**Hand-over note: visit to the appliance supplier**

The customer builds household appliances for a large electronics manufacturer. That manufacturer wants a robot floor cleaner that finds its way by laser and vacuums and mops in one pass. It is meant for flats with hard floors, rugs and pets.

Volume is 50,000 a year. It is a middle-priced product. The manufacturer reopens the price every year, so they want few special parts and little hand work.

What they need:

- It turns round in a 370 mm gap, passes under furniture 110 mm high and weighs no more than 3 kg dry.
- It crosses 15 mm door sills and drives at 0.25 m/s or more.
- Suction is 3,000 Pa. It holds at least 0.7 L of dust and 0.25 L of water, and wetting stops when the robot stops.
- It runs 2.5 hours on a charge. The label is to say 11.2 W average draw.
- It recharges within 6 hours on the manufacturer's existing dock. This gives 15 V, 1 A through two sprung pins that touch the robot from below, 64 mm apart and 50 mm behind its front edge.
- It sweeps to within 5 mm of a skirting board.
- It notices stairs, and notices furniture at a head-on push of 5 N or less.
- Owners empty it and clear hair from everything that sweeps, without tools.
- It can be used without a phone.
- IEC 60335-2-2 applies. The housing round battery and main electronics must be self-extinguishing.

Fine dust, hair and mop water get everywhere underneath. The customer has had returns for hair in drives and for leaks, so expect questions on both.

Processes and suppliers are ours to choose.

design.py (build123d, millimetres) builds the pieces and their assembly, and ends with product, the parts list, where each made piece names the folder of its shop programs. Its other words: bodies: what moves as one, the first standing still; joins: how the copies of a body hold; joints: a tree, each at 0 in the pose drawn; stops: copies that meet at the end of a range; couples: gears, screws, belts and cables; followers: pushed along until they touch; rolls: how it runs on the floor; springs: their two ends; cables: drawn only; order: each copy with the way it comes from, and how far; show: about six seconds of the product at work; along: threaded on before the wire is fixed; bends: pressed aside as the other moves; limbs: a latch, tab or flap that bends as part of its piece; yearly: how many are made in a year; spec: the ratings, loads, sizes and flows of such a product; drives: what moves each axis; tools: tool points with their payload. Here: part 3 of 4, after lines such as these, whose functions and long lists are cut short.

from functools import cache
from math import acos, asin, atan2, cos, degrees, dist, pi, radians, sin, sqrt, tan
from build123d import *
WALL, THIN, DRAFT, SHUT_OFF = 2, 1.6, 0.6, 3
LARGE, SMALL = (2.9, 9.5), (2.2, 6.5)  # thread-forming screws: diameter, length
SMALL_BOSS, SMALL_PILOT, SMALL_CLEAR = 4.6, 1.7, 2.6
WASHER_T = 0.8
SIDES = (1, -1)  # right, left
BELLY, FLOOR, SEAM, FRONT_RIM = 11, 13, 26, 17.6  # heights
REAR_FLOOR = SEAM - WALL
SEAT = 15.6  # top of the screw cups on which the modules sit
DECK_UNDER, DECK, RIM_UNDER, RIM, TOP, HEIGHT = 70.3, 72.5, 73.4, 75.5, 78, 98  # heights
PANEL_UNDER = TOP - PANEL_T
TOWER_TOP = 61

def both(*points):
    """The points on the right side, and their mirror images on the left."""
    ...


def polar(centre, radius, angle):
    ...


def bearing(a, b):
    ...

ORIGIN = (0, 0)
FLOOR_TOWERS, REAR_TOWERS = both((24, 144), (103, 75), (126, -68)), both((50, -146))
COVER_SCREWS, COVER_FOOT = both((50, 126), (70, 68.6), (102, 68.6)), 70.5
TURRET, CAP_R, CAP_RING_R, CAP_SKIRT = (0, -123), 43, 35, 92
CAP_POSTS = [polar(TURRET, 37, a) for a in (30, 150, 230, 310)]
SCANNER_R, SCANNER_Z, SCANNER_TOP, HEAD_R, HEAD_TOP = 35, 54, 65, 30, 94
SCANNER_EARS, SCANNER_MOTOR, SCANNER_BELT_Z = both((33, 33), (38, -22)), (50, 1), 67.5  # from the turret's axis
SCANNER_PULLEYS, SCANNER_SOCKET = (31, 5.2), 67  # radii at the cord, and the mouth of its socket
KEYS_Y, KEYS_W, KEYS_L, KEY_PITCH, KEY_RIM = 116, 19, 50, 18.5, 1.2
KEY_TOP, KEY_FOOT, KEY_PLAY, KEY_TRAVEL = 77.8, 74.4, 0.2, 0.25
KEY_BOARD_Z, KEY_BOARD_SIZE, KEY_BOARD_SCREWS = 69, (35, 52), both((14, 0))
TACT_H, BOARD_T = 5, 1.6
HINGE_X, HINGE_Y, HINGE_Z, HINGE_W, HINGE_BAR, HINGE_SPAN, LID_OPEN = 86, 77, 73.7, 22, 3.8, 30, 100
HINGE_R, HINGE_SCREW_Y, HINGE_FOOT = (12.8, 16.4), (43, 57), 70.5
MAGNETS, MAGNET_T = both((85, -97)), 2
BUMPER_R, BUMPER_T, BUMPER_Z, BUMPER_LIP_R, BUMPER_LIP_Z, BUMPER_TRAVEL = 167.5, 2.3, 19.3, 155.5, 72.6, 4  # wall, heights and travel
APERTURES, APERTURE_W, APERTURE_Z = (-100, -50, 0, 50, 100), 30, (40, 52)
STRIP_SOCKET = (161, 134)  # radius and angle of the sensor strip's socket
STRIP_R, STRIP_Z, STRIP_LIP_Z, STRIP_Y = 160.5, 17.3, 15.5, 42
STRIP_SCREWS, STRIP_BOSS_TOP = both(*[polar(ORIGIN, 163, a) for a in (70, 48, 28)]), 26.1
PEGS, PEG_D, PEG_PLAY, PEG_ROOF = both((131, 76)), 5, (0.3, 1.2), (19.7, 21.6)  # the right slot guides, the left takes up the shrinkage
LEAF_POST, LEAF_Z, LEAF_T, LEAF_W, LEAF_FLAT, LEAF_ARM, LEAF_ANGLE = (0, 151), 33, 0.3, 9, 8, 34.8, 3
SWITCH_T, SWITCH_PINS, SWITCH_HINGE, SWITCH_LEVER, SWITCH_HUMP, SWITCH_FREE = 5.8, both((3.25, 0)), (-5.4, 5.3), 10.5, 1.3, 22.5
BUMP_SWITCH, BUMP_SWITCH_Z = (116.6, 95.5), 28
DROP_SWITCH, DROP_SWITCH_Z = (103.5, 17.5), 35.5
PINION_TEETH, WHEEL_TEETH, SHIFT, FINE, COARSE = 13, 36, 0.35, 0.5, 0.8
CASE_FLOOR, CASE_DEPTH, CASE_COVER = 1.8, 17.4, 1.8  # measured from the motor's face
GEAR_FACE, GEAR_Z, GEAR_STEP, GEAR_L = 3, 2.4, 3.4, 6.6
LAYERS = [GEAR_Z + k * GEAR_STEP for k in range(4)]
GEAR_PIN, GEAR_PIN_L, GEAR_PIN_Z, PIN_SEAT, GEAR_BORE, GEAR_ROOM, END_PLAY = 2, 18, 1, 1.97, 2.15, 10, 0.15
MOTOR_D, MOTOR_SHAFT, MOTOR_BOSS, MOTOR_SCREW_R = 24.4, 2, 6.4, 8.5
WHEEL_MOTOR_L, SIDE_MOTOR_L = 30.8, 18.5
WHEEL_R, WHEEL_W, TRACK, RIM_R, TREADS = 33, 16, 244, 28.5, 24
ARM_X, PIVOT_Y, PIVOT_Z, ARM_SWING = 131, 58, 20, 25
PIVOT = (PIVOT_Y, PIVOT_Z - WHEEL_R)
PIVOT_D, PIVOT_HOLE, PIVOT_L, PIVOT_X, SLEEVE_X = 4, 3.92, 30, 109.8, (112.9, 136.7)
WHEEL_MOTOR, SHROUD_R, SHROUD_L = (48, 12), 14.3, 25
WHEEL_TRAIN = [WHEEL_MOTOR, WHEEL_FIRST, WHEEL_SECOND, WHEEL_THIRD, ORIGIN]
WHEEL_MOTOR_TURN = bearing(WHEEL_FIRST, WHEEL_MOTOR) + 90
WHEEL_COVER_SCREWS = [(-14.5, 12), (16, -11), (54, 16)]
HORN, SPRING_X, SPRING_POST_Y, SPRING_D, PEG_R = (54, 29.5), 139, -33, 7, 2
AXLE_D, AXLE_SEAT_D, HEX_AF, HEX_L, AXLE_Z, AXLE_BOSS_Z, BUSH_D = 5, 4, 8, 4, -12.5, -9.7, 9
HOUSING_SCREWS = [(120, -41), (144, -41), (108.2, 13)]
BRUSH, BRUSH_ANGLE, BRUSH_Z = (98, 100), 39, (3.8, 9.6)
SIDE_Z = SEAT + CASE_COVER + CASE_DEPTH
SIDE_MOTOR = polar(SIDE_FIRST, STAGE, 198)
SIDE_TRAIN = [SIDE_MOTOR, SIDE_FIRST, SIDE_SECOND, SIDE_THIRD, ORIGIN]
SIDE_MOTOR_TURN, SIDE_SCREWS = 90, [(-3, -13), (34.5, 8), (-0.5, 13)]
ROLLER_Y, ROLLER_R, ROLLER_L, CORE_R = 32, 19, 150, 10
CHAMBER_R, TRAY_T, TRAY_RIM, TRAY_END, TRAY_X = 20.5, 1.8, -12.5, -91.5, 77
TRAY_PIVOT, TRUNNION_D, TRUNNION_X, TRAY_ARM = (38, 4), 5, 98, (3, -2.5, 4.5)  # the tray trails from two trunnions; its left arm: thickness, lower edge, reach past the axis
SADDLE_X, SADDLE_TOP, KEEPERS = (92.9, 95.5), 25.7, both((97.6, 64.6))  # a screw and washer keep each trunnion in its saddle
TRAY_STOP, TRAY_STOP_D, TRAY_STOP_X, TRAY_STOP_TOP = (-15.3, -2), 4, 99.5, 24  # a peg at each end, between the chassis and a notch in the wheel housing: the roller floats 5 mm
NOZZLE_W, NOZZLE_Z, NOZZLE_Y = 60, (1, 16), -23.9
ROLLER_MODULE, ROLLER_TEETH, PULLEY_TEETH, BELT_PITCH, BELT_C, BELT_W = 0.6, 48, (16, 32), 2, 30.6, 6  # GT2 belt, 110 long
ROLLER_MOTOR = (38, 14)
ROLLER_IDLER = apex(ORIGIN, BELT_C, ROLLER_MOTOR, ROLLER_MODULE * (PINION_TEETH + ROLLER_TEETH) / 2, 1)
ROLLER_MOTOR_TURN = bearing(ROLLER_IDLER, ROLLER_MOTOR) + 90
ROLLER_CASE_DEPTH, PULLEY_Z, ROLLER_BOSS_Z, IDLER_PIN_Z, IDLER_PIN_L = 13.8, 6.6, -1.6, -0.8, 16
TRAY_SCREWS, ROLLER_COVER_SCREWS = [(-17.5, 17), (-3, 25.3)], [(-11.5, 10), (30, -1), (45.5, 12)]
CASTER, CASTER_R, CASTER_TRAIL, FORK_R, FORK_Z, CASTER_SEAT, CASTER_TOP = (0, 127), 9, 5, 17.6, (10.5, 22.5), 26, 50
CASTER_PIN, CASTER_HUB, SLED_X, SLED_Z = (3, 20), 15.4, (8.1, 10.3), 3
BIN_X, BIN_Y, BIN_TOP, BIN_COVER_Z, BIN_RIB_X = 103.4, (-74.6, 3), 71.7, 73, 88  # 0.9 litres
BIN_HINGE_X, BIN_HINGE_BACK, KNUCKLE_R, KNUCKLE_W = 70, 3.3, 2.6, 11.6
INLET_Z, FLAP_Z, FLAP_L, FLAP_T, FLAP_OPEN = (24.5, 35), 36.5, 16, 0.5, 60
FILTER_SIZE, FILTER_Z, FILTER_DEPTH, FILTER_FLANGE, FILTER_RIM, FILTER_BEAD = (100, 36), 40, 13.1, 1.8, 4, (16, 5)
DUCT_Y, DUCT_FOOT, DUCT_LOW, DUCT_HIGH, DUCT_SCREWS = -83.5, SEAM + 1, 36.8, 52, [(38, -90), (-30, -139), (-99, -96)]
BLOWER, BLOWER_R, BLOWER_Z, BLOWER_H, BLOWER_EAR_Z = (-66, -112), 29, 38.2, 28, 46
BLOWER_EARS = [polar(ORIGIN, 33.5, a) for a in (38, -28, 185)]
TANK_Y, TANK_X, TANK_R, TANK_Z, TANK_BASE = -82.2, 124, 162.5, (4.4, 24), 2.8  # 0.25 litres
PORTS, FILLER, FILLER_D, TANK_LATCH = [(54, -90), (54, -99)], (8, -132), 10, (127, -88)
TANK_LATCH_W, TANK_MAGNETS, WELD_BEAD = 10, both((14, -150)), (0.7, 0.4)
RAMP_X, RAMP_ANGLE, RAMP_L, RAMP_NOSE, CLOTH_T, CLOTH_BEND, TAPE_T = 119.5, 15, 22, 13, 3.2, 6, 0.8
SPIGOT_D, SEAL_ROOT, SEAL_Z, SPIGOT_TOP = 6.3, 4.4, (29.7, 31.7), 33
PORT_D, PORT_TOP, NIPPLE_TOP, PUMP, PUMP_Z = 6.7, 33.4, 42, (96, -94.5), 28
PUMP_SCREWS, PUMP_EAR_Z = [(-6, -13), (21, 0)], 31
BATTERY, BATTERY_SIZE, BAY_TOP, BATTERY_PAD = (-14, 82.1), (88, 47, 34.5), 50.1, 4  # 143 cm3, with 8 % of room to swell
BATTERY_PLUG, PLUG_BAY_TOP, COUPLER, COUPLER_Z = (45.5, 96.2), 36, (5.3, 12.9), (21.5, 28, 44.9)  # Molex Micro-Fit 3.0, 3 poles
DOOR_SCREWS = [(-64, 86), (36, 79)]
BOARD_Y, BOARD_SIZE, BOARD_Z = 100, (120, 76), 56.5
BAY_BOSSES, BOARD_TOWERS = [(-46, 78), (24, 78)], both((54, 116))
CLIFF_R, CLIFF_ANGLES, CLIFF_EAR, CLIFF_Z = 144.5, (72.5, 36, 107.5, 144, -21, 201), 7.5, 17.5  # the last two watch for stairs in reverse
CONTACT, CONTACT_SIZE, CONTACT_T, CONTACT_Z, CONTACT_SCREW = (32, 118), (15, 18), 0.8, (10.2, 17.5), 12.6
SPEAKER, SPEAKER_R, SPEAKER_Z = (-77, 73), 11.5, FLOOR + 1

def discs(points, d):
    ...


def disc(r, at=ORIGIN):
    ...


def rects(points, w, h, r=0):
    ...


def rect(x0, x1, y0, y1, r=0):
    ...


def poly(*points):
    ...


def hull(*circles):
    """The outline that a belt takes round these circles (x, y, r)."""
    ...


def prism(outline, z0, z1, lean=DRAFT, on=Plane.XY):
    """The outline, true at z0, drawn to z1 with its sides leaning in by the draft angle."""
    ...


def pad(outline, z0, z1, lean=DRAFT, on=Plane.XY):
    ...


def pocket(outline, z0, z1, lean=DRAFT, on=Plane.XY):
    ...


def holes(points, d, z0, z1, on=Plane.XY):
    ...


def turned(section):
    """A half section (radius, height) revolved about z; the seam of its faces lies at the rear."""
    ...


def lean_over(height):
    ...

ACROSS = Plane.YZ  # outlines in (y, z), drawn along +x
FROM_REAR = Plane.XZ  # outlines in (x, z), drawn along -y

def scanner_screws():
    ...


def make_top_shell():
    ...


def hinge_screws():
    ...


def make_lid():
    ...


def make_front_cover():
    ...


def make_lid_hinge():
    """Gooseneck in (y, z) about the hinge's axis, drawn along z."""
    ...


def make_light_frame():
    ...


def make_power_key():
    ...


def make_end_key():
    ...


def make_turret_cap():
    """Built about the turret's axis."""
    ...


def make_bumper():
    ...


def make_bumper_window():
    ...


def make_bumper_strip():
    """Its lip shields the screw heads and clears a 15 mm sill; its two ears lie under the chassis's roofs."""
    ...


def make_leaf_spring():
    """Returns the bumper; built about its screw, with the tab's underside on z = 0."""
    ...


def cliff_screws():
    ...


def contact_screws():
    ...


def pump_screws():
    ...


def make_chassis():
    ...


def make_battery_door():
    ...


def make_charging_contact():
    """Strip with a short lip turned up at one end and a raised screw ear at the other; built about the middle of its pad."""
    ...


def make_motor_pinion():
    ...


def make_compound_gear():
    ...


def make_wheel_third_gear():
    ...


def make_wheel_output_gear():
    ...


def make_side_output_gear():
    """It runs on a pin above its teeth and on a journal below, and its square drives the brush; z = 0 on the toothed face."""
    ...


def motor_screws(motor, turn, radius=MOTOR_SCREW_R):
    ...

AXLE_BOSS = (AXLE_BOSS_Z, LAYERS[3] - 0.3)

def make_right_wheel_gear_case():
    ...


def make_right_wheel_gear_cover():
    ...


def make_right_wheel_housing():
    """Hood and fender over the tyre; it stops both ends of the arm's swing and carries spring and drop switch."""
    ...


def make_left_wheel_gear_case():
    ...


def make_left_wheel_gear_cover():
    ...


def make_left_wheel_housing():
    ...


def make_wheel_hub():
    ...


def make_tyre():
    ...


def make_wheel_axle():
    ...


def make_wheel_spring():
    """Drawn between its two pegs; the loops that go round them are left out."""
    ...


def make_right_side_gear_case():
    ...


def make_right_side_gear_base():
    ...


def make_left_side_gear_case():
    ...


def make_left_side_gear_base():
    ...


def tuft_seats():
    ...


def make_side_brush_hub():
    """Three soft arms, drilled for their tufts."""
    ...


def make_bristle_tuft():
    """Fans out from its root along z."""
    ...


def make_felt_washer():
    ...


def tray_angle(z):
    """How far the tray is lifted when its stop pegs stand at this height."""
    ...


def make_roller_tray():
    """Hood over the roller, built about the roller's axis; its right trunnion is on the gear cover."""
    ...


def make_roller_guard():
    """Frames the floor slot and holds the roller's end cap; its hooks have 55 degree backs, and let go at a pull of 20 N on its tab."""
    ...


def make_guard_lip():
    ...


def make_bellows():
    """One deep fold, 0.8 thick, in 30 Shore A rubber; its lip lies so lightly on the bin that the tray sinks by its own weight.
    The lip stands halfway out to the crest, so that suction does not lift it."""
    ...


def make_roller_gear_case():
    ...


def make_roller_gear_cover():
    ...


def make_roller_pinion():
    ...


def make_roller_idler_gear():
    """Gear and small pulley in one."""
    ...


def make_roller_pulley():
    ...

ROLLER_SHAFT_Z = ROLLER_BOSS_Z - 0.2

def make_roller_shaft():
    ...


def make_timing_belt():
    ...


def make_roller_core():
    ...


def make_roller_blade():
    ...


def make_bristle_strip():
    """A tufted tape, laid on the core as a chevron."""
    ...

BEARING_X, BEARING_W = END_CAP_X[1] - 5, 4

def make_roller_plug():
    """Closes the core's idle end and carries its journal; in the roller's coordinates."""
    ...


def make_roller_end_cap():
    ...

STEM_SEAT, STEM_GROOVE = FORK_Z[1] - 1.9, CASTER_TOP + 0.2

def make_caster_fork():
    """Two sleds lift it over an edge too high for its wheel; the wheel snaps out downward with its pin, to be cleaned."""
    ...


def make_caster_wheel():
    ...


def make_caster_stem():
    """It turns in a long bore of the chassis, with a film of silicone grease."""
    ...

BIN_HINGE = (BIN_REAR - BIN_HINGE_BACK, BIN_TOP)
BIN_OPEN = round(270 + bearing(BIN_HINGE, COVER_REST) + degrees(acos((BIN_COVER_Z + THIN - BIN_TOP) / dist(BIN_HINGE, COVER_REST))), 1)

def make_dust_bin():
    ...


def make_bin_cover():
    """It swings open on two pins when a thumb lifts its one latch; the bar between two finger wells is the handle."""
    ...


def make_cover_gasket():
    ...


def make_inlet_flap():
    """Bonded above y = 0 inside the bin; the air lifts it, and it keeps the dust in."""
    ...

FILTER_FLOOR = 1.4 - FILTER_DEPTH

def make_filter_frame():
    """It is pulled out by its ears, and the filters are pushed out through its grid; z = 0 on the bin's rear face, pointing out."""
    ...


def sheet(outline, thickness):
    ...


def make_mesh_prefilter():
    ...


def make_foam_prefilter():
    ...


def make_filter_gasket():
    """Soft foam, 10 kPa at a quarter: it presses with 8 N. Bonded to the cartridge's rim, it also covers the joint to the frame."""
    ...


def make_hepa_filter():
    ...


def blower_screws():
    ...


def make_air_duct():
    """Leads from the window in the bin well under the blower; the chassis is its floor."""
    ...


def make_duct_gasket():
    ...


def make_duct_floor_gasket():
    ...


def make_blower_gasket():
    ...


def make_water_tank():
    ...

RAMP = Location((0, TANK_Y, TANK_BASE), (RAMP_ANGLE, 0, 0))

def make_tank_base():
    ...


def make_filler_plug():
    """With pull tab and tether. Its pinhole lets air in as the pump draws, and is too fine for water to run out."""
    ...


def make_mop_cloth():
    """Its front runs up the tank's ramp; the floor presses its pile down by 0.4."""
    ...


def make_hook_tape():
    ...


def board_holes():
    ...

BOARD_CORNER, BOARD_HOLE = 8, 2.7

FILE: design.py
def board_outline():
    x, y, c = BOARD_SIZE[0] / 2, BOARD_SIZE[1] / 2, BOARD_CORNER
    return [(-x, -y), (x, -y), (x, y - c), (x - c, y), (c - x, y), (-x, y - c)]


def key_board_outline():
    x, y, c = KEY_BOARD_SIZE[0] / 2, KEY_BOARD_SIZE[1] / 2, 3
    return [(c - x, -y), (x - c, -y), (x, c - y), (x, y - c), (x - c, y), (c - x, y), (-x, y - c), (-x, c - y)]


def make_main_board():
    return sheet(poly(*board_outline()) - discs(board_holes(), BOARD_HOLE), BOARD_T)


def make_key_board():
    return sheet(poly(*key_board_outline()) - discs(KEY_BOARD_SCREWS, BOARD_HOLE), BOARD_T)


# ---------------------------------------------------------------- bought parts


def tube(outer, inner, length):
    return sheet(disc(outer / 2) - disc(inner / 2), length)


def screw(d, length, head, high, point):
    with BuildPart() as part:
        add(turned(poly((0, -length), (d / 2 - point[0], -length), (d / 2, point[1] - length), (d / 2, 0), (head / 2, 0), (head / 2, 0.55 * high), (0.32 * head, high), (0, high))))
        pocket(rects([ORIGIN], 0.5 * head, 0.5) + rects([ORIGIN], 0.5, 0.5 * head), high, 0.4 * high, 0)
    return part.part


def make_large_screw():
    return screw(*LARGE, 5.5, 2.4, (1.15, 2.3))


def make_small_screw():
    return screw(*SMALL, 4.2, 1.8, (0.9, 1.8))


def make_motor_screw():
    return screw(2.5, 5, 5, 2.1, (0.3, 0.3))


def pin(d, length):
    with BuildPart() as part:
        pad(disc(d / 2), 0, length, 0)
        chamfer(part.edges().filter_by(GeomType.CIRCLE), 0.1 * d)
    return part.part


def make_clip():
    return sheet(disc(3.5) - disc(1.6) - poly((0, 1.3), (4, 1.6), (4, -1.6), (0, -1.3)), 0.6)


def make_o_ring():
    with BuildPart() as ring:
        Torus(2.75, 0.75)
    return ring.part


def motor_can(d, length, boss, screw_r, encoder=False):
    with BuildPart() as can:
        pad(disc(d / 2), 0, 2.5 - length, 0)
        fillet(can.edges().group_by(Axis.Z)[-1], 0.9)
        pad(disc(d / 2 - 0.4), 2.5 - length, -length, 0)
        pad(disc(boss / 2), 0, 1.5, 0)
        if encoder:  # Hall board and magnet disc
            pad(disc(d / 2 - 1.5), -length, -length - 1.6, 0)
            pad(disc(7), -length - 1.6, -length - 4.6, 0)
        else:
            pad(disc(3), -length, -length - 1.5, 0)
            pad(rects(both((0.33 * d, 0)), 0.5, 2.4), -length, -length - 3, 0)
        holes([ORIGIN], 2.4, 1.5, -4)
        holes(both((screw_r, 0)), 2.5, 0, -4)
    return can.part


def motor_shaft(d, length):
    with BuildPart() as shaft:
        pad(disc(d / 2), -3.9, length, 0)
        chamfer(shaft.edges().group_by(Axis.Z)[-1], 0.2)
    return shaft.part


def make_switch_case():
    with BuildPart() as case:
        pad(rect(-6.4, 6.4, -1.5, 5, 0.4), 0, SWITCH_T, 0)
        pad(rects([(-5.08, -3.25), (0, -3.25), (5.08, -3.25)], 0.5, 3.5), 2.3, 3.5, 0)
        holes(SWITCH_PINS, 2, 0, SWITCH_T)
        holes([SWITCH_HINGE], 1.3, 1.2, 4.6)
        for z0, z1 in ((0, 1.2), (4.6, SWITCH_T)):  # the cheeks that carry the lever
            pad(disc(0.9, SWITCH_HINGE), z0, z1, 0)
        holes([SWITCH_HINGE], 0.7, 0, SWITCH_T)
    return case.part


def make_switch_lever():
    tip = (SWITCH_LEVER, 0)
    hump = (disc(SWITCH_HUMP, tip) - disc(SWITCH_HUMP - 0.3, tip)) & rect(0, 20, -0.15, 5)
    with BuildPart() as lever:
        pad(Location((*SWITCH_HINGE, 0), (0, 0, SWITCH_FREE)) * (disc(0.6) + rect(0, SWITCH_LEVER - SWITCH_HUMP + 0.2, -0.15, 0.15) + hump), 0, 3.2, 0)
        pad(disc(0.3, SWITCH_HINGE), -1.1, 4.3, 0)
    return lever.part


def make_tact_switch():
    with BuildPart() as body:
        pad(rects([ORIGIN], 6, 6), 0, 3.5, 0)
        pad(rects(both((3.7, 2.25), (3.7, -2.25)), 1.6, 0.7), 0, 0.3, 0)
        holes([ORIGIN], 3.7, 2.7 - KEY_TRAVEL, 3.5)
    return body.part


def make_tact_button():
    with BuildPart() as button:
        pad(disc(1.75), 2.7, TACT_H, 0)
    return button.part


def scanner_belt_path(out=0):
    return hull((*ORIGIN, SCANNER_PULLEYS[0] + out), (*SCANNER_MOTOR, SCANNER_PULLEYS[1] + out))


def make_scanner_base():
    with BuildPart() as base:
        pad(hull((*ORIGIN, SCANNER_R), (*SCANNER_MOTOR, 13)), SCANNER_TOP, SCANNER_TOP - 3, 0)
        pad(disc(SCANNER_R - 0.5), SCANNER_TOP - 3, SCANNER_Z, 2)
        pad(disc(12.2, SCANNER_MOTOR), SCANNER_TOP - 3, SCANNER_TOP - 15.3, 0)  # its motor
        pad(rects([(SCANNER_SOCKET - 3, SCANNER_MOTOR[1])], 6, 9), SCANNER_TOP - 3, SCANNER_TOP - 8, 0)  # its socket
        for x, y in SCANNER_EARS:
            pad(hull((x, y, 3.5), (0.6 * x, 0.6 * y, 5)), SCANNER_TOP, SCANNER_TOP - 1.8, 0)
        holes(SCANNER_EARS, 5, SCANNER_Z - 5, SCANNER_TOP - 1.8)
        holes(SCANNER_EARS, SMALL_CLEAR, SCANNER_TOP - 2, SCANNER_TOP)
        holes([ORIGIN], 30.1, SCANNER_TOP - 7, SCANNER_TOP)  # thin-section bearing
        holes([SCANNER_MOTOR], 2.1, SCANNER_TOP - 6, SCANNER_TOP)
    return base.part


def grooved(radius):
    """Half section of a pulley's rim for the scanner's round belt."""
    z = SCANNER_BELT_Z
    return [(radius + 0.3, z - 2), (radius + 0.3, z - 1), (radius - 0.75, z - 0.8), (radius - 0.75, z + 0.8), (radius + 0.3, z + 1), (radius + 0.3, z + 2)]


def make_scanner_head():
    z = SCANNER_BELT_Z
    section = poly((0, SCANNER_TOP - 7), (15, SCANNER_TOP - 7), (15, z - 2), *grooved(SCANNER_PULLEYS[0]), (HEAD_R, z + 2), (HEAD_R, HEAD_TOP - 1.5), (HEAD_R - 1.5, HEAD_TOP), (0, HEAD_TOP))
    with BuildPart() as head:
        add(turned(section))
        holes([(-12, 86)], 7, -20, -40, FROM_REAR)  # laser
        holes([(12, 86)], 10, -20, -40, FROM_REAR)  # lens
    return head.part


def make_scanner_pulley():
    z = SCANNER_BELT_Z
    with BuildPart() as pulley:
        add(turned(poly((0, SCANNER_TOP - 6), (1, SCANNER_TOP - 6), (1, z - 2), *grooved(SCANNER_PULLEYS[1]), (0, z + 2))))
    return pulley.part


def make_scanner_belt():
    with BuildPart() as belt:
        pad(scanner_belt_path(0.75) - scanner_belt_path(-0.75), SCANNER_BELT_Z - 0.75, SCANNER_BELT_Z + 0.75, 0)
        fillet(belt.edges().filter_by(Axis.Z, reverse=True), 0.6)
    return belt.part


def make_blower_housing():
    ear = BLOWER_EAR_Z - BLOWER_Z
    with BuildPart() as housing:
        pad(disc(BLOWER_R), 0, 22, 0)
        pad(disc(17), 22, BLOWER_H, 3)  # motor and driver
        pad(rect(-46, 0, 11, 28), 4, 21, 0)  # outlet
        for x, y in BLOWER_EARS:
            pad(hull((x, y, 3.2), (0.8 * x, 0.8 * y, 4)), ear, ear + 1.8, 0)
        holes([ORIGIN], 2 * BLOWER_R - 3, 1.5, 20.5)
        pocket(rect(-47, 0, 12.5, 26.5), 5.5, 19.5, 0)
        holes([ORIGIN], 24, 0, 2)
        holes([ORIGIN], 3.1, 20, BLOWER_H - 2)
        holes(BLOWER_EARS, SMALL_CLEAR, ear, ear + 2)
    return housing.part

def make_blower_impeller():
    with BuildPart() as impeller:
        pad(disc(23), 13, 14.2, 0)
        pad(disc(23) - disc(12), 2.5, 3.5, 0)
        for k in range(9):
            pad(hull((*polar(ORIGIN, 12.5, 40 * k), 0.5), (*polar(ORIGIN, 22, 40 * k - 45), 0.5)), 3.5, 13, 0)
        pad(disc(11), 14.2, 20, 0)
        pad(disc(1.5), 20, BLOWER_H - 2, 0)
    return impeller.part


PUMP_H, PUMP_PORT_X = 17, -11


def make_water_pump():
    ear = PUMP_EAR_Z - PUMP_Z
    with BuildPart() as pump:
        pad(rect(-16, -3, -9, 9, 2), 0, PUMP_H, 0)  # diaphragm head
        pad(disc(7.7, (0, PUMP_H / 2)), -3, 16, 0, ACROSS)  # motor
        for x, y in PUMP_SCREWS:
            pad(hull((x, y, 3), (0.6 * x, 0.5 * y, 3.2)), ear, ear + 1.8, 0)
        ports = [(PUMP_PORT_X, y - PUMP[1]) for _, y in PORTS]
        pad(discs(ports, 3.6), PUMP_H, PUMP_H + 5, 0)
        holes(ports, 1.6, PUMP_H - 3, PUMP_H + 5)
        holes(PUMP_SCREWS, SMALL_CLEAR, ear, ear + 2)
    return pump.part


def make_water_hose():
    """From a nipple of the chassis over to the pump; drawn as stretched."""
    span, top = PUMP[0] + PUMP_PORT_X - PORTS[0][0], PUMP_Z + PUMP_H + 5
    with BuildPart() as hose:
        with BuildLine(Plane.XZ) as path:
            Line((0, NIPPLE_TOP - 5), (0, top))
            ThreePointArc((0, top), (span / 2, top + span / 2), (span, top))
            Line((span, top), (span, top - 4))
        sweep(Plane.XY.offset(NIPPLE_TOP - 5) * (disc(2.5) - disc(1.7)), path.line)
    return hose.part


def make_battery():
    with BuildPart() as pack:
        pad(rects([ORIGIN], *BATTERY_SIZE[:2]), 0, BATTERY_SIZE[2], 0)
        fillet(pack.edges(), 3)
    return pack.part


def make_battery_pad():
    """Keeps the pack from rattling, and gives as it swells."""
    return sheet(rects([ORIGIN], 40, 20), BATTERY_PAD)


def make_battery_socket():
    """Clicks into the roof of the plug's bay."""
    (thick, wide), (_, low, high) = COUPLER, COUPLER_Z
    roof = PLUG_BAY_TOP + 1.8
    with BuildPart() as housing:
        pad(rects([ORIGIN], thick, wide), low, high, 0)
        pad(rects([ORIGIN], thick - 1, wide + 3), PLUG_BAY_TOP - 1.2, PLUG_BAY_TOP, 0)
        pad(poly((-wide / 2 - 0.6, roof + 0.05), (wide / 2 + 0.6, roof + 0.05), (wide / 2, roof + 3), (-wide / 2, roof + 3)), -1.5, 1.5, 0, ACROSS)
        pocket(rects([ORIGIN], 3.6, 9.8), low, low + 7.5, 0)
    return housing.part


def make_battery_plug():
    low, mouth, _ = COUPLER_Z
    with BuildPart() as housing:
        pad(rects([ORIGIN], 4.4, 9.9), low, mouth, 0)
        pad(rects([ORIGIN], 3.64, 9.84), mouth, mouth + 7.4, 0)
        pad(poly((-2, low + 3), (-3, low + 3), (-3.6, low), (-4.6, low), (-3.9, mouth + 4), (-2.9, mouth + 4), (-2.9, low + 4.5), (-2, low + 4.5)), -1.7, 1.7, 0, FROM_REAR)  # thumb latch
    return housing.part


def make_speaker():
    with BuildPart() as speaker:
        add(turned(poly((SPEAKER_R, 0), (SPEAKER_R - 2, 0), (6, -1.6), (0, -0.6), (0, -5), (6.75, -5), (6.75, -2.6), (SPEAKER_R - 2, -2.6), (SPEAKER_R, -1))))
    return speaker.part


def make_cliff_sensor():
    with BuildPart() as sensor:
        pad(rects([ORIGIN], 7, 14, 1), FLOOR, FLOOR + 9, 0)
        pad(rects([ORIGIN], 5, 12, 1), FLOOR, BELLY + 0.3, 0)
        pad(hull((-CLIFF_EAR, 0, 2.6), (-1, 0, 2.4)), CLIFF_Z, CLIFF_Z + 1.8, 0)
        holes([(0, 3), (0, -3)], 3.2, BELLY, FLOOR)  # emitter and receiver
        holes([(-CLIFF_EAR, 0)], SMALL_CLEAR, CLIFF_Z, CLIFF_Z + 2)
    return sensor.part


def make_sensor_strip():
    """Flexible strip of infrared emitters and receivers, one pair in each of the bumper's apertures."""
    low, high = APERTURE_Z[0] - 3, APERTURE_Z[1] + 3
    wall = lambda z: BUMPER_R - BUMPER_T - lean_over(z - BUMPER_Z)
    with BuildPart() as strip:
        add(turned(poly((wall(low), low), (wall(high), high), (wall(high) - 1, high), (wall(low) - 1, low))) & prism(rect(-200, 200, 112, 200), 0, HEIGHT, 0)[0])
        for x in APERTURES:
            pad(Rot(0, 0, degrees(acos(x / wall(low)))) * rect(wall(low) - 0.6, wall(low) + 0.7, -5, 5), low + 6, high - 6, 0)
        pad(Rot(0, 0, STRIP_SOCKET[1]) * rect(STRIP_SOCKET[0], wall(low) - 0.6, -4, 4), low + 6, high - 6, 0)
    return strip.part


# ---------------------------------------------------------------- places


def at(point, z, turn=0):
    return Location((*point, z), (0, 0, turn))


def from_below(point, z):
    return Location((*point, z), (180, 0, 0))


def handed(points, side):
    return [(side * u, v) for u, v in points]


def meshed(driver, turn, driver_teeth, follower, follower_teeth):
    """The angle at which a gear stands in mesh with its driver."""
    line = bearing(driver, follower)
    return line + 180 + 180 / follower_teeth + (line - turn) * driver_teeth / follower_teeth


def train_places(frame, train, side):
    """Pinion, three compound gears and output gear."""
    axes, turns = handed(train, side), [0]
    for a, b in zip(axes, axes[1:]):
        turns.append(meshed(a, turns[-1], PINION_TEETH, b, WHEEL_TEETH))
    return [frame * at(p, z, turn) for p, z, turn in zip(axes, [GEAR_Z - 0.4, *LAYERS], turns)]


def xyz(place, point=(0, 0, 0)):
    return [round(v, 4) for v in (place * Pos(*point)).position]


ARM = {s: Plane((s * ARM_X, 0, WHEEL_R), x_dir=(0, s, 0), z_dir=(s, 0, 0)).location for s in SIDES}
WHEEL = {s: ARM[s] * Pos(0, 0, TRACK / 2 - ARM_X) for s in SIDES}
WHEEL_GEARS = {s: train_places(ARM[s], WHEEL_TRAIN, s) for s in SIDES}
SIDE = {s: Plane((s * BRUSH[0], BRUSH[1], SIDE_Z), x_dir=(-1, 0, 0), z_dir=(0, 0, -1)).location for s in SIDES}
SIDE_GEARS = {s: train_places(SIDE[s], SIDE_TRAIN, s) for s in SIDES}
BRUSH_AT = {s: at((s * BRUSH[0], BRUSH[1]), 0, 90 - s * (90 - BRUSH_ANGLE)) for s in SIDES}
TRAY = Location((0, ROLLER_Y, ROLLER_R))
ROLLER = Plane((0, ROLLER_Y, ROLLER_R), x_dir=(0, 1, 0), z_dir=(1, 0, 0)).location
ROLLER_DRIVE = ROLLER * Pos(0, 0, TRAY_X)
IDLER_TURN = meshed(ROLLER_MOTOR, 0, PINION_TEETH, ROLLER_IDLER, ROLLER_TEETH)
FORK = at(CASTER, 0)
CASTER_AXLE = Plane((0, CASTER[1] - CASTER_TRAIL, CASTER_R), x_dir=(0, 1, 0), z_dir=(1, 0, 0)).location
FILTER = Location((0, BIN_Y[0] - lean_over(FILTER_Z - FLOOR), FILTER_Z), (90 + DRAFT, 0, 0))
FLAP = Location((0, BIN_Y[1] - THIN + lean_over(FLAP_Z - FLOOR), FLAP_Z), (90 - DRAFT, 0, 0))
SCANNER, FAN, KEYS = at(TURRET, 0), at(BLOWER, BLOWER_Z), at((0, KEYS_Y), 0)
KEY_PLACES = [at((0, KEYS_Y + k * KEY_PITCH), KEY_BOARD_Z) for k in (1, 0, -1)]
SPRING_Z = WHEEL_R + HORN[1]


def switch_place(point, z, side):
    """The left switch lies on its other face, so that both levers point outward."""
    return at(point, z) if side > 0 else Location((-point[0], point[1], z + SWITCH_T), (0, 180, 0))


SWITCHES = [switch_place(p, z, s) for p, z in ((BUMP_SWITCH, BUMP_SWITCH_Z), (DROP_SWITCH, DROP_SWITCH_Z)) for s in SIDES]

# Gaskets, bellows and the tank's energy directors are drawn as they come off their tools, and so lie in what squeezes them.
if __name__ == "__main__":
    large, small, motor_screw = make_large_screw(), make_small_screw(), make_motor_screw()
    washer, gear_pin, bush = tube(9, 3.2, WASHER_T), pin(GEAR_PIN, GEAR_PIN_L), tube(BUSH_D + 0.06, AXLE_D, 5)
    magnet, pivot_pin, o_ring = sheet(disc(3), MAGNET_T), pin(PIVOT_D, PIVOT_L), make_o_ring()
    wheel_motor, side_motor = motor_can(MOTOR_D, WHEEL_MOTOR_L, MOTOR_BOSS, MOTOR_SCREW_R, True), motor_can(MOTOR_D, SIDE_MOTOR_L, MOTOR_BOSS, MOTOR_SCREW_R)
    shaft, motor_pinion, compound = motor_shaft(MOTOR_SHAFT, GEAR_Z + GEAR_FACE), make_motor_pinion(), make_compound_gear()
    third, output, side_output = make_wheel_third_gear(), make_wheel_output_gear(), make_side_output_gear()
    hub, tyre, axle, spring = make_wheel_hub(), make_tyre(), make_wheel_axle(), make_wheel_spring()
    brush_hub, tuft, felt = make_side_brush_hub(), make_bristle_tuft(), make_felt_washer()
    hinge, end_key, tact, tact_button = make_lid_hinge(), make_end_key(), make_tact_switch(), make_tact_button()
    switch, lever, cliff, contact = make_switch_case(), make_switch_lever(), make_cliff_sensor(), make_charging_contact()
    blade, bristles, tape = make_roller_blade(), make_bristle_strip(), make_hook_tape()
    cover_top = CASE_DEPTH + CASE_COVER
    assembly = Compound(children=[
        Location() * make_chassis(),  # Chassis-1
        Location() * make_top_shell(),  # Top shell-1
        *[from_below(p, TOWER_TOP - WALL) * large for p in FLOOR_TOWERS + REAR_TOWERS],  # Shell screw
        Location() * make_front_cover(),  # Front cover-1
        *[from_below(p, COVER_FOOT - 1.8) * small for p in COVER_SCREWS],  # Cover screw
        Location() * make_lid(),  # Lid-1
        *[ACROSS.location * Pos(HINGE_Y, HINGE_Z, s * HINGE_X) * hinge for s in SIDES],  # Lid hinge
        *[from_below(p, HINGE_FOOT - 1.8) * small for p in hinge_screws()],  # Hinge screw
        *[at(p, z - MAGNET_T) * magnet for z in (DECK + 0.8, PANEL_UNDER) for p in MAGNETS],  # Magnet
        *[at(p, z) * magnet for z in (REAR_FLOOR, TANK_Z[1] - MAGNET_T) for p in TANK_MAGNETS],  # Magnet
        SCANNER * make_turret_cap(),  # Turret cap-1
        *[from_below(p, RIM_UNDER) * small for p in CAP_POSTS],  # Cap screw
        SCANNER * make_scanner_base(),  # Laser scanner base-1
        SCANNER * make_scanner_head(),  # Laser scanner head-1
        SCANNER * at(SCANNER_MOTOR, 0) * make_scanner_pulley(),  # Scanner motor pulley-1
        SCANNER * make_scanner_belt(),  # Scanner belt-1
        *[from_below(p, SCANNER_TOP - 1.8) * small for p in scanner_screws()],  # Scanner screw
        KEYS * make_light_frame(),  # Light frame-1
        KEYS * make_power_key(),  # Power key-1
        *[KEYS * Rot(0, 0, turn) * end_key for turn in (0, 180)],  # End key
        KEYS * Pos(0, 0, KEY_BOARD_Z - BOARD_T) * make_key_board(),  # Key board-1
        *[place * tact for place in KEY_PLACES],  # Tactile switch
        *[place * tact_button for place in KEY_PLACES],  # Tactile button
        *[KEYS * from_below(p, KEY_BOARD_Z - BOARD_T) * small for p in KEY_BOARD_SCREWS],  # Key board screw
        from_below(SPEAKER, SPEAKER_Z) * make_speaker(),  # Speaker-1
        Location() * make_bumper(),  # Bumper-1
        Location() * make_bumper_window(),  # Bumper window-1
        Location() * make_sensor_strip(),  # Infrared sensor strip-1
        Location() * make_bumper_strip(),  # Bumper strip-1
        *[from_below(p, STRIP_Z) * small for p in STRIP_SCREWS],  # Strip screw
        at(LEAF_POST, LEAF_Z) * make_leaf_spring(),  # Bumper leaf spring-1
        at(LEAF_POST, LEAF_Z + LEAF_T) * large,  # Leaf screw-1
        *[place * switch for place in SWITCHES],  # Lever switch
        *[place * Pos(0, 0, 1.3) * lever for place in SWITCHES],  # Switch lever
        ARM[1] * make_right_wheel_gear_case(),  # Right wheel gear case-1
        ARM[-1] * make_left_wheel_gear_case(),  # Left wheel gear case-1
        ARM[1] * make_right_wheel_gear_cover(),  # Right wheel gear cover-1
        ARM[-1] * make_left_wheel_gear_cover(),  # Left wheel gear cover-1
        *[ARM[s] * at(p, cover_top) * small for s in SIDES for p in handed(WHEEL_COVER_SCREWS, s)],  # Gear cover screw
        *[ARM[s] * at(handed(WHEEL_TRAIN, s)[0], 0, s * WHEEL_MOTOR_TURN) * wheel_motor for s in SIDES],  # Wheel motor
        *[ARM[s] * at(handed(WHEEL_TRAIN, s)[0], 0) * shaft for s in SIDES],  # Wheel motor shaft
        *[ARM[s] * at(p, CASE_FLOOR) * motor_screw for s in SIDES for p in handed(motor_screws(WHEEL_MOTOR, WHEEL_MOTOR_TURN), s)],  # Motor screw
        *[WHEEL_GEARS[s][0] * motor_pinion for s in SIDES],  # Motor pinion
        *[place * compound for s in SIDES for place in WHEEL_GEARS[s][1:3]],  # Compound gear
        *[WHEEL_GEARS[s][3] * third for s in SIDES],  # Wheel third gear
        *[WHEEL_GEARS[s][4] * output for s in SIDES],  # Wheel output gear
        *[ARM[s] * at(p, GEAR_PIN_Z) * gear_pin for s in SIDES for p in handed(WHEEL_TRAIN[1:4], s)],  # Gear pin
        *[ARM[s] * Pos(0, 0, z) * bush for s in SIDES for z in (AXLE_BOSS[0], AXLE_BOSS[1] - 5)],  # Axle bush
        *[ARM[s] * Pos(0, 0, AXLE_Z) * axle for s in SIDES],  # Wheel axle
        *[WHEEL[s] * hub for s in SIDES],  # Wheel hub
        *[WHEEL[s] * tyre for s in SIDES],  # Tyre
        *[ARM[s] * at(handed([PIVOT], s)[0], PIVOT_X - ARM_X) * pivot_pin for s in SIDES],  # Pivot pin
        Location() * make_right_wheel_housing(),  # Right wheel housing-1
        Location() * make_left_wheel_housing(),  # Left wheel housing-1
        *[from_below(p, SEAT - WALL) * large for s in SIDES for p in handed(HOUSING_SCREWS, s)],  # Housing screw
        *[Location((s * SPRING_X, SPRING_POST_Y + PEG_R, SPRING_Z), (-90, 0, 0)) * spring for s in SIDES],  # Wheel spring
        SIDE[1] * make_right_side_gear_case(),  # Right side gear case-1
        SIDE[-1] * make_left_side_gear_case(),  # Left side gear case-1
        SIDE[1] * make_right_side_gear_base(),  # Right side gear base-1
        SIDE[-1] * make_left_side_gear_base(),  # Left side gear base-1
        *[SIDE[s] * at(p, cover_top + WALL) * large for s in SIDES for p in handed(SIDE_SCREWS, s)],  # Side drive screw
        *[SIDE[s] * at(handed(SIDE_TRAIN, s)[0], 0, SIDE_MOTOR_TURN) * side_motor for s in SIDES],  # Side brush motor
        *[SIDE[s] * at(handed(SIDE_TRAIN, s)[0], 0) * shaft for s in SIDES],  # Side brush motor shaft
        *[SIDE[s] * at(p, CASE_FLOOR) * motor_screw for s in SIDES for p in handed(motor_screws(SIDE_MOTOR, SIDE_MOTOR_TURN), s)],  # Motor screw
        *[SIDE_GEARS[s][0] * motor_pinion for s in SIDES],  # Motor pinion
        *[place * compound for s in SIDES for place in SIDE_GEARS[s][1:4]],  # Compound gear
        *[SIDE_GEARS[s][4] * side_output for s in SIDES],  # Side output gear
        *[SIDE[s] * at(p, GEAR_PIN_Z) * gear_pin for s in SIDES for p in handed(SIDE_TRAIN[1:], s)],  # Gear pin
        *[BRUSH_AT[s] * Pos(0, 0, BRUSH_Z[1]) * felt for s in SIDES],  # Felt washer
        *[BRUSH_AT[s] * brush_hub for s in SIDES],  # Side brush hub
        *[BRUSH_AT[s] * seat * tuft for s in SIDES for seat in tuft_seats()],  # Bristle tuft
        *[BRUSH_AT[s] * from_below(ORIGIN, BRUSH_Z[0] + 1.8) * small for s in SIDES],  # Brush screw
        TRAY * make_roller_tray(),  # Roller tray-1
        *[at(p, SADDLE_TOP) * washer for p in KEEPERS],  # Tray washer
        *[at(p, SADDLE_TOP + WASHER_T) * large for p in KEEPERS],  # Tray screw
        TRAY * Location((0, NOZZLE_Y + 0.4, 0), (90, 0, 0)) * make_bellows(),  # Bellows-1
        ROLLER_DRIVE * make_roller_gear_case(),  # Roller gear case-1
        *[ROLLER_DRIVE * at(p, CASE_FLOOR) * small for p in TRAY_SCREWS],  # Roller case screw
        ROLLER_DRIVE * make_roller_gear_cover(),  # Roller gear cover-1
        *[ROLLER_DRIVE * at(p, ROLLER_CASE_DEPTH + CASE_COVER) * small for p in ROLLER_COVER_SCREWS],  # Gear cover screw
        ROLLER_DRIVE * at(ROLLER_MOTOR, 0, ROLLER_MOTOR_TURN) * motor_can(27.7, 37.8, 10, 8),  # Roller motor-1
        ROLLER_DRIVE * at(ROLLER_MOTOR, 0) * motor_shaft(2.3, PULLEY_Z),  # Roller motor shaft-1
        *[ROLLER_DRIVE * at(p, CASE_FLOOR) * motor_screw for p in motor_screws(ROLLER_MOTOR, ROLLER_MOTOR_TURN, 8)],  # Motor screw
        ROLLER_DRIVE * at(ROLLER_MOTOR, GEAR_Z) * make_roller_pinion(),  # Roller pinion-1
        ROLLER_DRIVE * at(ROLLER_IDLER, GEAR_Z, IDLER_TURN) * make_roller_idler_gear(),  # Roller idler gear-1
        ROLLER_DRIVE * at(ROLLER_IDLER, IDLER_PIN_Z) * pin(3, IDLER_PIN_L),  # Idler pin-1
        ROLLER_DRIVE * Pos(0, 0, PULLEY_Z) * make_roller_pulley(),  # Roller pulley-1
        ROLLER_DRIVE * Pos(0, 0, PULLEY_Z) * make_timing_belt(),  # Timing belt-1
        ROLLER_DRIVE * Pos(0, 0, ROLLER_BOSS_Z) * tube(BUSH_D + 0.06, AXLE_D, 8),  # Roller bush-1
        ROLLER_DRIVE * Pos(0, 0, ROLLER_SHAFT_Z) * make_roller_shaft(),  # Roller shaft-1
        ROLLER * make_roller_core(),  # Roller core-1
        ROLLER * make_roller_plug(),  # Roller plug-1
        *[ROLLER * Pos(0, s * (CORE_R + ROLLER_R - 0.1) / 2) * blade for s in SIDES],  # Roller blade
        *[ROLLER * Rot(0, 0, turn) * bristles for turn in (0, 180)],  # Bristle strip
        ROLLER * Pos(0, 0, BEARING_X) * tube(5.6, 4, BEARING_W),  # Roller bearing inner ring-1
        ROLLER * Pos(0, 0, BEARING_X) * tube(9, 5.7, BEARING_W),  # Roller bearing outer ring-1
        ROLLER * make_roller_end_cap(),  # Roller end cap-1
        TRAY * make_roller_guard(),  # Roller guard-1
        TRAY * Pos(0, 0, TRAY_RIM - 1.8) * make_guard_lip(),  # Guard lip-1
        FORK * make_caster_fork(),  # Caster fork-1
        FORK * Pos(0, 0, STEM_SEAT) * make_caster_stem(),  # Caster stem-1
        FORK * Pos(0, 0, STEM_GROOVE) * make_clip(),  # Caster clip-1
        CASTER_AXLE * make_caster_wheel(),  # Caster wheel-1
        CASTER_AXLE * Pos(0, 0, -CASTER_PIN[1] / 2) * pin(*CASTER_PIN),  # Caster axle-1
        Location() * make_dust_bin(),  # Dust bin-1
        Location() * make_bin_cover(),  # Bin cover-1
        *[ACROSS.location * at(BIN_HINGE, s * BIN_HINGE_X - GEAR_PIN_L / 2) * gear_pin for s in SIDES],  # Bin hinge pin
        at(ORIGIN, BIN_COVER_Z - 2) * make_cover_gasket(),  # Cover gasket-1
        FLAP * make_inlet_flap(),  # Inlet flap-1
        FILTER * make_filter_frame(),  # Filter frame-1
        FILTER * Pos(0, 0, FILTER_FLOOR) * make_mesh_prefilter(),  # Mesh prefilter-1
        FILTER * Pos(0, 0, FILTER_FLOOR + 0.5) * make_foam_prefilter(),  # Foam prefilter-1
        FILTER * Pos(0, 0, FILTER_FLOOR + 3.5) * make_hepa_filter(),  # HEPA filter-1
        FILTER * Pos(0, 0, FILTER_FLANGE) * make_filter_gasket(),  # Filter gasket-1
        Location() * make_air_duct(),  # Air duct-1
        *[at(p, DUCT_LOW) * small for p in DUCT_SCREWS],  # Duct screw
        Location((0, DUCT_Y, DUCT_FOOT), (90 + DRAFT, 0, 0)) * Pos(0, 0, -3.75) * make_duct_gasket(),  # Duct gasket-1
        at(ORIGIN, SEAM) * make_duct_floor_gasket(),  # Duct floor gasket-1
        at(BLOWER, DUCT_LOW) * make_blower_gasket(),  # Blower gasket-1
        FAN * make_blower_housing(),  # Blower housing-1
        FAN * make_blower_impeller(),  # Blower impeller-1
        *[at(p, BLOWER_EAR_Z + 1.8) * small for p in blower_screws()],  # Blower screw
        Location() * make_water_tank(),  # Water tank-1
        Location() * make_tank_base(),  # Tank base-1
        at(FILLER, TANK_Z[1]) * make_filler_plug(),  # Filler plug-1
        *[at(p, sum(SEAL_Z) / 2) * o_ring for p in PORTS],  # Port seal
        *[at(p, TANK_BASE - TAPE_T) * tape for p in both((45, -122))],  # Hook-and-loop tape
        *[RAMP * Pos(x, RAMP_L / 2, -TAPE_T) * tape for x in (-84, 0, 84)],  # Hook-and-loop tape
        Location() * make_mop_cloth(),  # Mop cloth-1
        at(PUMP, PUMP_Z) * make_water_pump(),  # Water pump-1
        *[at(p, PUMP_EAR_Z + 1.8) * small for p in pump_screws()],  # Pump screw
        *[at(p, 0) * make_water_hose() for p in PORTS],  # Water hose
        at(BATTERY, FLOOR - 0.2) * make_battery(),  # Battery-1
        at(BATTERY, BAY_TOP + 0.1 - BATTERY_PAD) * make_battery_pad(),  # Battery pad-1
        at(BATTERY_PLUG, 0) * make_battery_socket(),  # Battery socket-1
        at(BATTERY_PLUG, 0) * make_battery_plug(),  # Battery plug-1
        Location() * make_battery_door(),  # Battery door-1
        *[from_below(p, BELLY) * small for p in DOOR_SCREWS],  # Door screw
        at((0, BOARD_Y), BOARD_Z) * make_main_board(),  # Main board-1
        *[at(p, BOARD_Z + BOARD_T) * small for p in BAY_BOSSES + BOARD_TOWERS],  # Board screw
        *[Rot(0, 0, a) * Pos(CLIFF_R, 0) * cliff for a in CLIFF_ANGLES],  # Cliff sensor
        *[at(p, CLIFF_Z + 1.8) * small for p in cliff_screws()],  # Cliff screw
        *[at((s * CONTACT[0], CONTACT[1]), 0, 90 - 90 * s) * contact for s in SIDES],  # Charging contact
        *[at(p, CONTACT_Z[1] + CONTACT_T) * small for p in contact_screws()],  # Contact screw
    ])


# ---------------------------------------------------------------- product

X, Y, Z = [1, 0, 0], [0, 1, 0], [0, 0, 1]
UP, DOWN, AHEAD, ASTERN, RIGHT, LEFT = Z, [0, 0, -1], Y, [0, -1, 0], X, [-1, 0, 0]
BLACK, SATIN, IVORY = "#232226 plastic", "#2b2a2f plastic", "#ece8dc plastic"
HANDS = [(1, 1, "right", "Right"), (2, -1, "left", "Left")]  # copy number, side, names


def copies(name, first, last=None):
    return [f"{name}-{k}" for k in range(first, (last or first) + 1)]


def nth(name, n, each):
    """The copies that belong to the n-th unit."""
    return copies(name, each * (n - 1) + 1, each * n)


def made(material, finish, *names, **more):
    return {name: {"folder": name.lower().replace(" ", "_"), "material": material, "finish": finish, **more} for name in names}


def bought(what, material, finish, grams, **more):
    return {"bought": what, "material": material, "finish": finish, "grams": grams, **more}


def motor_threads(radius):
    return [{"male": False, "d": 2.5, "pitch": 0.45, "from": [x, 0, 0], "to": [x, 0, -4]} for x in (radius, -radius)]


WHEEL_MOTOR_NAME = "brushed DC motor 370, 12 V, 6500 rpm, 3 W, with knurled shaft and magnetic encoder"
SIDE_MOTOR_NAME = "brushed DC motor 310, 12 V, 10000 rpm, 1 W, with knurled shaft and suppression capacitor"
ROLLER_MOTOR_NAME = "brushed DC motor 385, 12 V, 6500 rpm, 6 W, with knurled shaft and suppression capacitor"
SCANNER_NAME = "360 degree triangulating laser scanner, 5 V 1.5 W, with belt motor and encoder"
BLOWER_NAME = "brushless blower motor with centrifugal impeller and volute 58 x 28, 12 V 20 W, 24000 rpm, 3000 Pa, with driver"
SWITCH_NAME, TACT_NAME = "simulated-roller lever microswitch D2F-01FL3, 12.8 x 5.8, solder pins, 0.1 A", "tactile switch 6 x 6 x 5, surface mount, 1.6 N"

pieces = {
    **made("PC-ABS V0", BLACK, "Chassis", "Battery door"),
    **made("PC-ABS V0", SATIN, "Top shell"),
    **made("ABS", BLACK, "Bumper strip", "Air duct", "Roller tray", "Roller gear case", "Roller gear cover", "Right wheel housing", "Left wheel housing",
           "Right wheel gear cover", "Left wheel gear cover", "Right side gear case", "Left side gear case", "Right wheel gear case", "Left wheel gear case", "Wheel hub"),
    **made("ABS", SATIN, "Front cover", "Lid", "Turret cap", "Bumper"),
    **made("ABS", "dark grey plastic", "Roller guard", "Roller core", "Roller plug", "Bin cover", "Filter frame", "Water tank", "Tank base"),
    **made("ABS", "#08080c plastic", "Power key", "End key"),
    **made("PC", "#08080c plastic", "Bumper window"),  # infrared grade: black to the eye, clear above 780 nm
    **made("PC", "#8f96ff plastic", "Light frame"),
    **made("PC", "clear", "Dust bin"),
    **made("acetal (POM)", IVORY, "Compound gear", "Wheel third gear", "Roller idler gear", "Roller pulley", "Roller end cap"),
    **made("acetal (POM)", BLACK, "Lid hinge", "Caster fork", "Right side gear base", "Left side gear base"),
    **made("PA6", IVORY, "Motor pinion", "Roller pinion", "Wheel output gear", "Side output gear"),
    **made("PA6", BLACK, "Caster wheel"),
    **made("TPE", "dark grey rubber", "Tyre"),
    **made("TPU", "black rubber", "Side brush hub"),
    **made("rubber EPDM", "dark grey rubber", "Bellows", "Roller blade", "Guard lip", "Inlet flap"),
    **made("silicone", "grey rubber", "Filler plug"),
    **made("foam", "black foam", "Foam prefilter", "Filter gasket", "Cover gasket", "Duct gasket", "Duct floor gasket", "Blower gasket", "Battery pad"),
    **made("fabric", "white fabric", "Mesh prefilter"),
    **made("fabric", "grey fabric", "Mop cloth"),
    **made("felt", "grey felt", "Felt washer"),
    **made("cold-heading steel C10C", "zinc steel", "Wheel axle", "Roller shaft", "Caster stem"),
    **made("spring steel", "steel", "Wheel spring"),
    **made("stainless spring steel 301", "stainless steel", "Bumper leaf spring", flexible=True),
    **made("brass C260", "nickel", "Charging contact"),
    **made("FR4", "green", "Main board", "Key board"),
    **{f"{use} screw": {"bought": "TAPPING 2.9x9.5"} for use in ("Shell", "Leaf", "Housing", "Side drive", "Tray")},
    **{f"{use} screw": {"bought": "TAPPING 2.2x6.5"} for use in ("Cover", "Hinge", "Cap", "Scanner", "Key board", "Strip", "Gear cover", "Brush", "Roller case", "Duct", "Blower", "Pump", "Door", "Board", "Cliff", "Contact")},
    "Motor screw": {"bought": "ISO7045 M2.5x5"},  # ordered with a nylon patch, since liquid thread lock cracks ABS
    "Gear pin": {"bought": "ISO2338 2x18"},
    "Bin hinge pin": bought("knurled hinge pin 2 x 18, with 6 mm of straight knurl in its middle", "stainless steel 304", "stainless steel", 0.44),
    "Pivot pin": bought("knurled hinge pin 4 x 30, with 3 mm of straight knurl at one end", "stainless steel 304", "stainless steel", 2.9),  # drawn without its knurl, as are all shafts
    "Idler pin": {"bought": "ISO2338 3x16"},
    "Caster axle": {"bought": "ISO2338 3x20"},
    "Caster clip": {"bought": "DIN6799 3.2"},
    "Magnet": {"bought": "MAGNET 6x2"},
    "Port seal": {"bought": "ORING 4x1.5"},
    "Roller bearing inner ring": {"bought": "BEARING 684"},
    "Roller bearing outer ring": {"bought": "BEARING 684"},
    "Tray washer": bought("large or penny washer ISO7093 M3, 9 x 0.8, zinc steel", "steel", "zinc steel", 0.35),
    "Axle bush": bought("sintered bronze bush 5 x 9 x 5", "sintered bronze SINT-A50, oil-soaked", "bronze", 1.45),
    "Roller bush": bought("sintered bronze bush 5 x 9 x 8", "sintered bronze SINT-A50, oil-soaked", "bronze", 2.3),
    "Wheel motor": bought(WHEEL_MOTOR_NAME, "steel", "zinc steel", 54, threads=motor_threads(MOTOR_SCREW_R)),
    "Wheel motor shaft": bought(WHEEL_MOTOR_NAME, "steel", "steel", 0.22),
    "Side brush motor": bought(SIDE_MOTOR_NAME, "steel", "zinc steel", 29, threads=motor_threads(MOTOR_SCREW_R)),
    "Side brush motor shaft": bought(SIDE_MOTOR_NAME, "steel", "steel", 0.22),
    "Roller motor": bought(ROLLER_MOTOR_NAME, "steel", "zinc steel", 75, threads=motor_threads(8)),

    "Roller motor shaft": bought(ROLLER_MOTOR_NAME, "steel", "steel", 0.33),
    "Timing belt": bought("timing belt GT2, 2 mm pitch, 6 wide, endless, 110 long, 55 teeth", "rubber", "black rubber", 0.9, flexible=True),
    "Laser scanner base": bought(SCANNER_NAME, "ABS", "black plastic", 115),
    "Laser scanner head": bought(SCANNER_NAME, "ABS", "black plastic", 58),
    "Scanner motor pulley": bought(SCANNER_NAME, "acetal", "black plastic", 1),
    "Scanner belt": bought(SCANNER_NAME, "rubber", "black rubber", 0.5, flexible=True),
    "Blower housing": bought(BLOWER_NAME, "PBT-GF30", "black plastic", 75),
    "Blower impeller": bought(BLOWER_NAME, "PBT-GF30", "grey plastic", 28),
    "Water pump": bought("micro diaphragm water pump, 5 V 0.8 W, 100 mL/min", "ABS", "white plastic", 16),
    "Water hose": bought("silicone hose 3 x 5, 66 long", "silicone", "white rubber", 0.8, tube=5),
    "Battery": bought("lithium polymer battery 3S, 11.1 V 4.4 Ah, with protection board and thermistor", "lithium polymer", "blue plastic", 320),
    "Battery socket": bought("panel connector Molex Micro-Fit 3.0 43640, 3 poles, 8.5 A on 18 AWG", "PA6", "black plastic", 1.2),
    "Battery plug": bought("latching cable plug Molex Micro-Fit 3.0 43645, 3 poles, 8.5 A on 18 AWG", "PA6", "black plastic", 0.8),
    "Speaker": bought("mylar voice-prompt loudspeaker, 23 across, 5 high, 8 ohm, 1 W", "zinc steel", "zinc steel", 4),
    "Cliff sensor": bought("reflective infrared cliff sensor, 3.3 V", "PC", "black plastic", 2),
    "Infrared sensor strip": bought("infrared obstacle and dock sensor strip, 3.3 V, I2C", "polyimide", "black plastic", 9),
    "Lever switch": bought(SWITCH_NAME, "pbt", "black plastic", 0.5),
    "Switch lever": bought(SWITCH_NAME, "stainless steel 301", "stainless steel", 0.1),
    "Tactile switch": bought(TACT_NAME, "pa6", "black plastic", 0.25),
    "Tactile button": bought(TACT_NAME, "pom", "grey plastic", 0.03),
    "Bristle tuft": bought("tuft of nylon bristles, 3.2 x 60", "nylon bristle", "#45464c plastic", 0.4, flexible=True),
    "Bristle strip": bought("tufted nylon bristle tape, 144 long", "nylon bristle", "dark grey plastic", 3, flexible=True),
    "HEPA filter": bought("pleated HEPA filter cartridge 97 x 33 x 10", "filter paper", "white", 11),
    "Hook-and-loop tape": bought("hook-and-loop tape 20 x 70, hook side self-adhesive", "nylon fabric", "black fabric", 0.8),
}

bodies = {
    "frame": ["Chassis-1"],
    "lid": ["Lid-1", *copies("Lid hinge", 1, 2), *copies("Hinge screw", 1, 4), *copies("Magnet", 3, 4)],
    "bumper": ["Bumper-1", "Bumper window-1", "Infrared sensor strip-1", "Bumper strip-1", *copies("Strip screw", 1, 6)],
    "scanner": ["Laser scanner head-1"],
    "scanner rotor": ["Scanner motor pulley-1"],
    "blower": ["Blower impeller-1"],
    "bin cover": ["Bin cover-1", "Cover gasket-1", *copies("Bin hinge pin", 1, 2)],
    "bin": ["Dust bin-1", "Inlet flap-1", "Filter frame-1", "Mesh prefilter-1", "Foam prefilter-1", "HEPA filter-1", "Filter gasket-1"],
    "caster swivel": ["Caster fork-1", "Caster stem-1", "Caster clip-1", "Caster axle-1"],
    "caster wheel": ["Caster wheel-1"],
    "roller tray": ["Roller tray-1", "Bellows-1", "Roller gear case-1", "Roller gear cover-1", *copies("Roller case screw", 1, 2), *copies("Gear cover screw", 7, 9), "Roller motor-1", *copies("Motor screw", 9, 10),
                    "Idler pin-1", "Timing belt-1", "Roller bush-1", "Roller bearing outer ring-1", "Roller end cap-1", "Roller guard-1", "Guard lip-1"],
    "roller": ["Roller core-1", "Roller plug-1", *copies("Roller blade", 1, 2), *copies("Bristle strip", 1, 2), "Roller bearing inner ring-1", "Roller shaft-1", "Roller pulley-1"],
    "roller idler": ["Roller idler gear-1"],
    "roller rotor": ["Roller motor shaft-1", "Roller pinion-1"],
    "mode key": ["End key-1", "Tactile button-1"],
    "power key": ["Power key-1", "Tactile button-2"],
    "home key": ["End key-2", "Tactile button-3"],
}


def joint(name, kind, on, place, axis, **more):
    return {"name": name, "type": kind, "on": on, "moves": name, "at": place, "axis": axis, **more}


def drive(name, fixed, moving, rated, peak, rpm):
    return {"joint": name, "by": [fixed, moving], "rated": rated, "peak": peak, "speed": 6 * rpm}


def put(names, way=UP, travel=100, **more):
    return {"put": [names] if isinstance(names, str) else names, "from": way, "travel": travel, **more}


def group(name, *steps):
    return {"group": name, "steps": list(steps)}


def wound(names):
    return {"put": names, "in_place": "wound"}


LATCH_LIFT, BIN_OUT, TRAY_RANGE = 6, 120, [tray_angle(FLOOR + TRAY_STOP_D / 2), tray_angle(TRAY_STOP_TOP - TRAY_STOP_D / 2)]
joints = [
    joint("lid", "hinge", "frame", [0, HINGE_Y, HINGE_Z], LEFT, range=[0, LID_OPEN], holds_by="hand"),  # two pairs of magnets keep it shut, its weight keeps it open
    joint("bin", "slide", "frame", [0, sum(BIN_Y) / 2, FILTER_Z], Z, range=[0, BIN_OUT], comes_out=True, after={"lid": LID_OPEN}, holds_by="hand"),
    joint("bin cover", "hinge", "bin", [0, *BIN_HINGE], X, range=[0, BIN_OPEN], after={"lid": LID_OPEN, "bin": BIN_OUT, "bin latch": LATCH_LIFT}, holds_by=["Bin cover-1", "Dust bin-1"]),
    joint("bumper", "slide", "frame", [0, PEGS[0][1], PEG_ROOF[0]], ASTERN, range=[0, BUMPER_TRAVEL]),  # hit on one side, it also turns about the other peg
    joint("scanner", "hinge", "frame", xyz(SCANNER, (0, 0, SCANNER_TOP)), Z),
    joint("scanner rotor", "hinge", "frame", xyz(SCANNER, (*SCANNER_MOTOR, SCANNER_TOP)), Z),
    joint("blower", "hinge", "frame", xyz(FAN, (0, 0, 22)), Z),
    joint("caster swivel", "hinge", "frame", [*CASTER, CASTER_SEAT], Z),
    joint("caster wheel", "hinge", "caster swivel", xyz(CASTER_AXLE), X),
    joint("roller tray", "hinge", "frame", xyz(TRAY, (0, *TRAY_PIVOT)), LEFT, range=TRAY_RANGE, lifted=True, holds_by="load"),
    joint("roller", "hinge", "roller tray", xyz(ROLLER_DRIVE), X),
    joint("roller idler", "hinge", "roller tray", xyz(ROLLER_DRIVE, (*ROLLER_IDLER, PULLEY_Z)), X),
    joint("roller rotor", "hinge", "roller tray", xyz(ROLLER_DRIVE, (*ROLLER_MOTOR, 0)), X),
    *[joint(f"{name} key", "slide", "frame", xyz(place, (0, 0, TACT_H)), DOWN, range=[0, KEY_TRAVEL]) for name, place in zip(("mode", "power", "home"), KEY_PLACES)],
]
stops = [
    {"joint": "lid", "at": 0, "between": ["Lid-1", "Top shell-1"]},
    {"joint": "lid", "at": LID_OPEN, "between": ["Lid hinge-1", "Front cover-1"]},
    {"joint": "bin", "at": 0, "between": ["Dust bin-1", "Chassis-1"]},
    *[{"joint": "bumper", "at": end, "between": ["Bumper strip-1", "Chassis-1"]} for end in (0, BUMPER_TRAVEL)],
    {"joint": "bin cover", "at": 0, "between": ["Cover gasket-1", "Dust bin-1"]},
    {"joint": "bin cover", "at": BIN_OPEN, "between": ["Bin cover-1", "Filter frame-1"]},
    {"joint": "roller tray", "at": TRAY_RANGE[0], "between": ["Roller gear cover-1", "Chassis-1"]},
    {"joint": "roller tray", "at": TRAY_RANGE[1], "between": ["Roller tray-1", "Left wheel housing-1"]},
]
couples = [
    {"follows": "scanner rotor", "drive": "scanner", "between": ["Scanner motor pulley-1", "Laser scanner head-1"], "belt": "Scanner belt-1"},
    {"follows": "roller idler", "drive": "roller", "between": ["Roller idler gear-1", "Roller pulley-1"], "belt": "Timing belt-1"},
    {"follows": "roller rotor", "drive": "roller idler", "ratio": -ROLLER_TEETH / PINION_TEETH, "between": ["Roller pinion-1", "Roller idler gear-1"]},
]
drives = [
    drive("scanner", "Laser scanner base-1", "Scanner motor pulley-1", 0.004, 0.015, 330),
    drive("blower", "Blower housing-1", "Blower impeller-1", 0.005, 0.01, 24000),
    drive("roller", "Roller motor-1", "Roller motor shaft-1", 0.06, 0.15, 700),
]
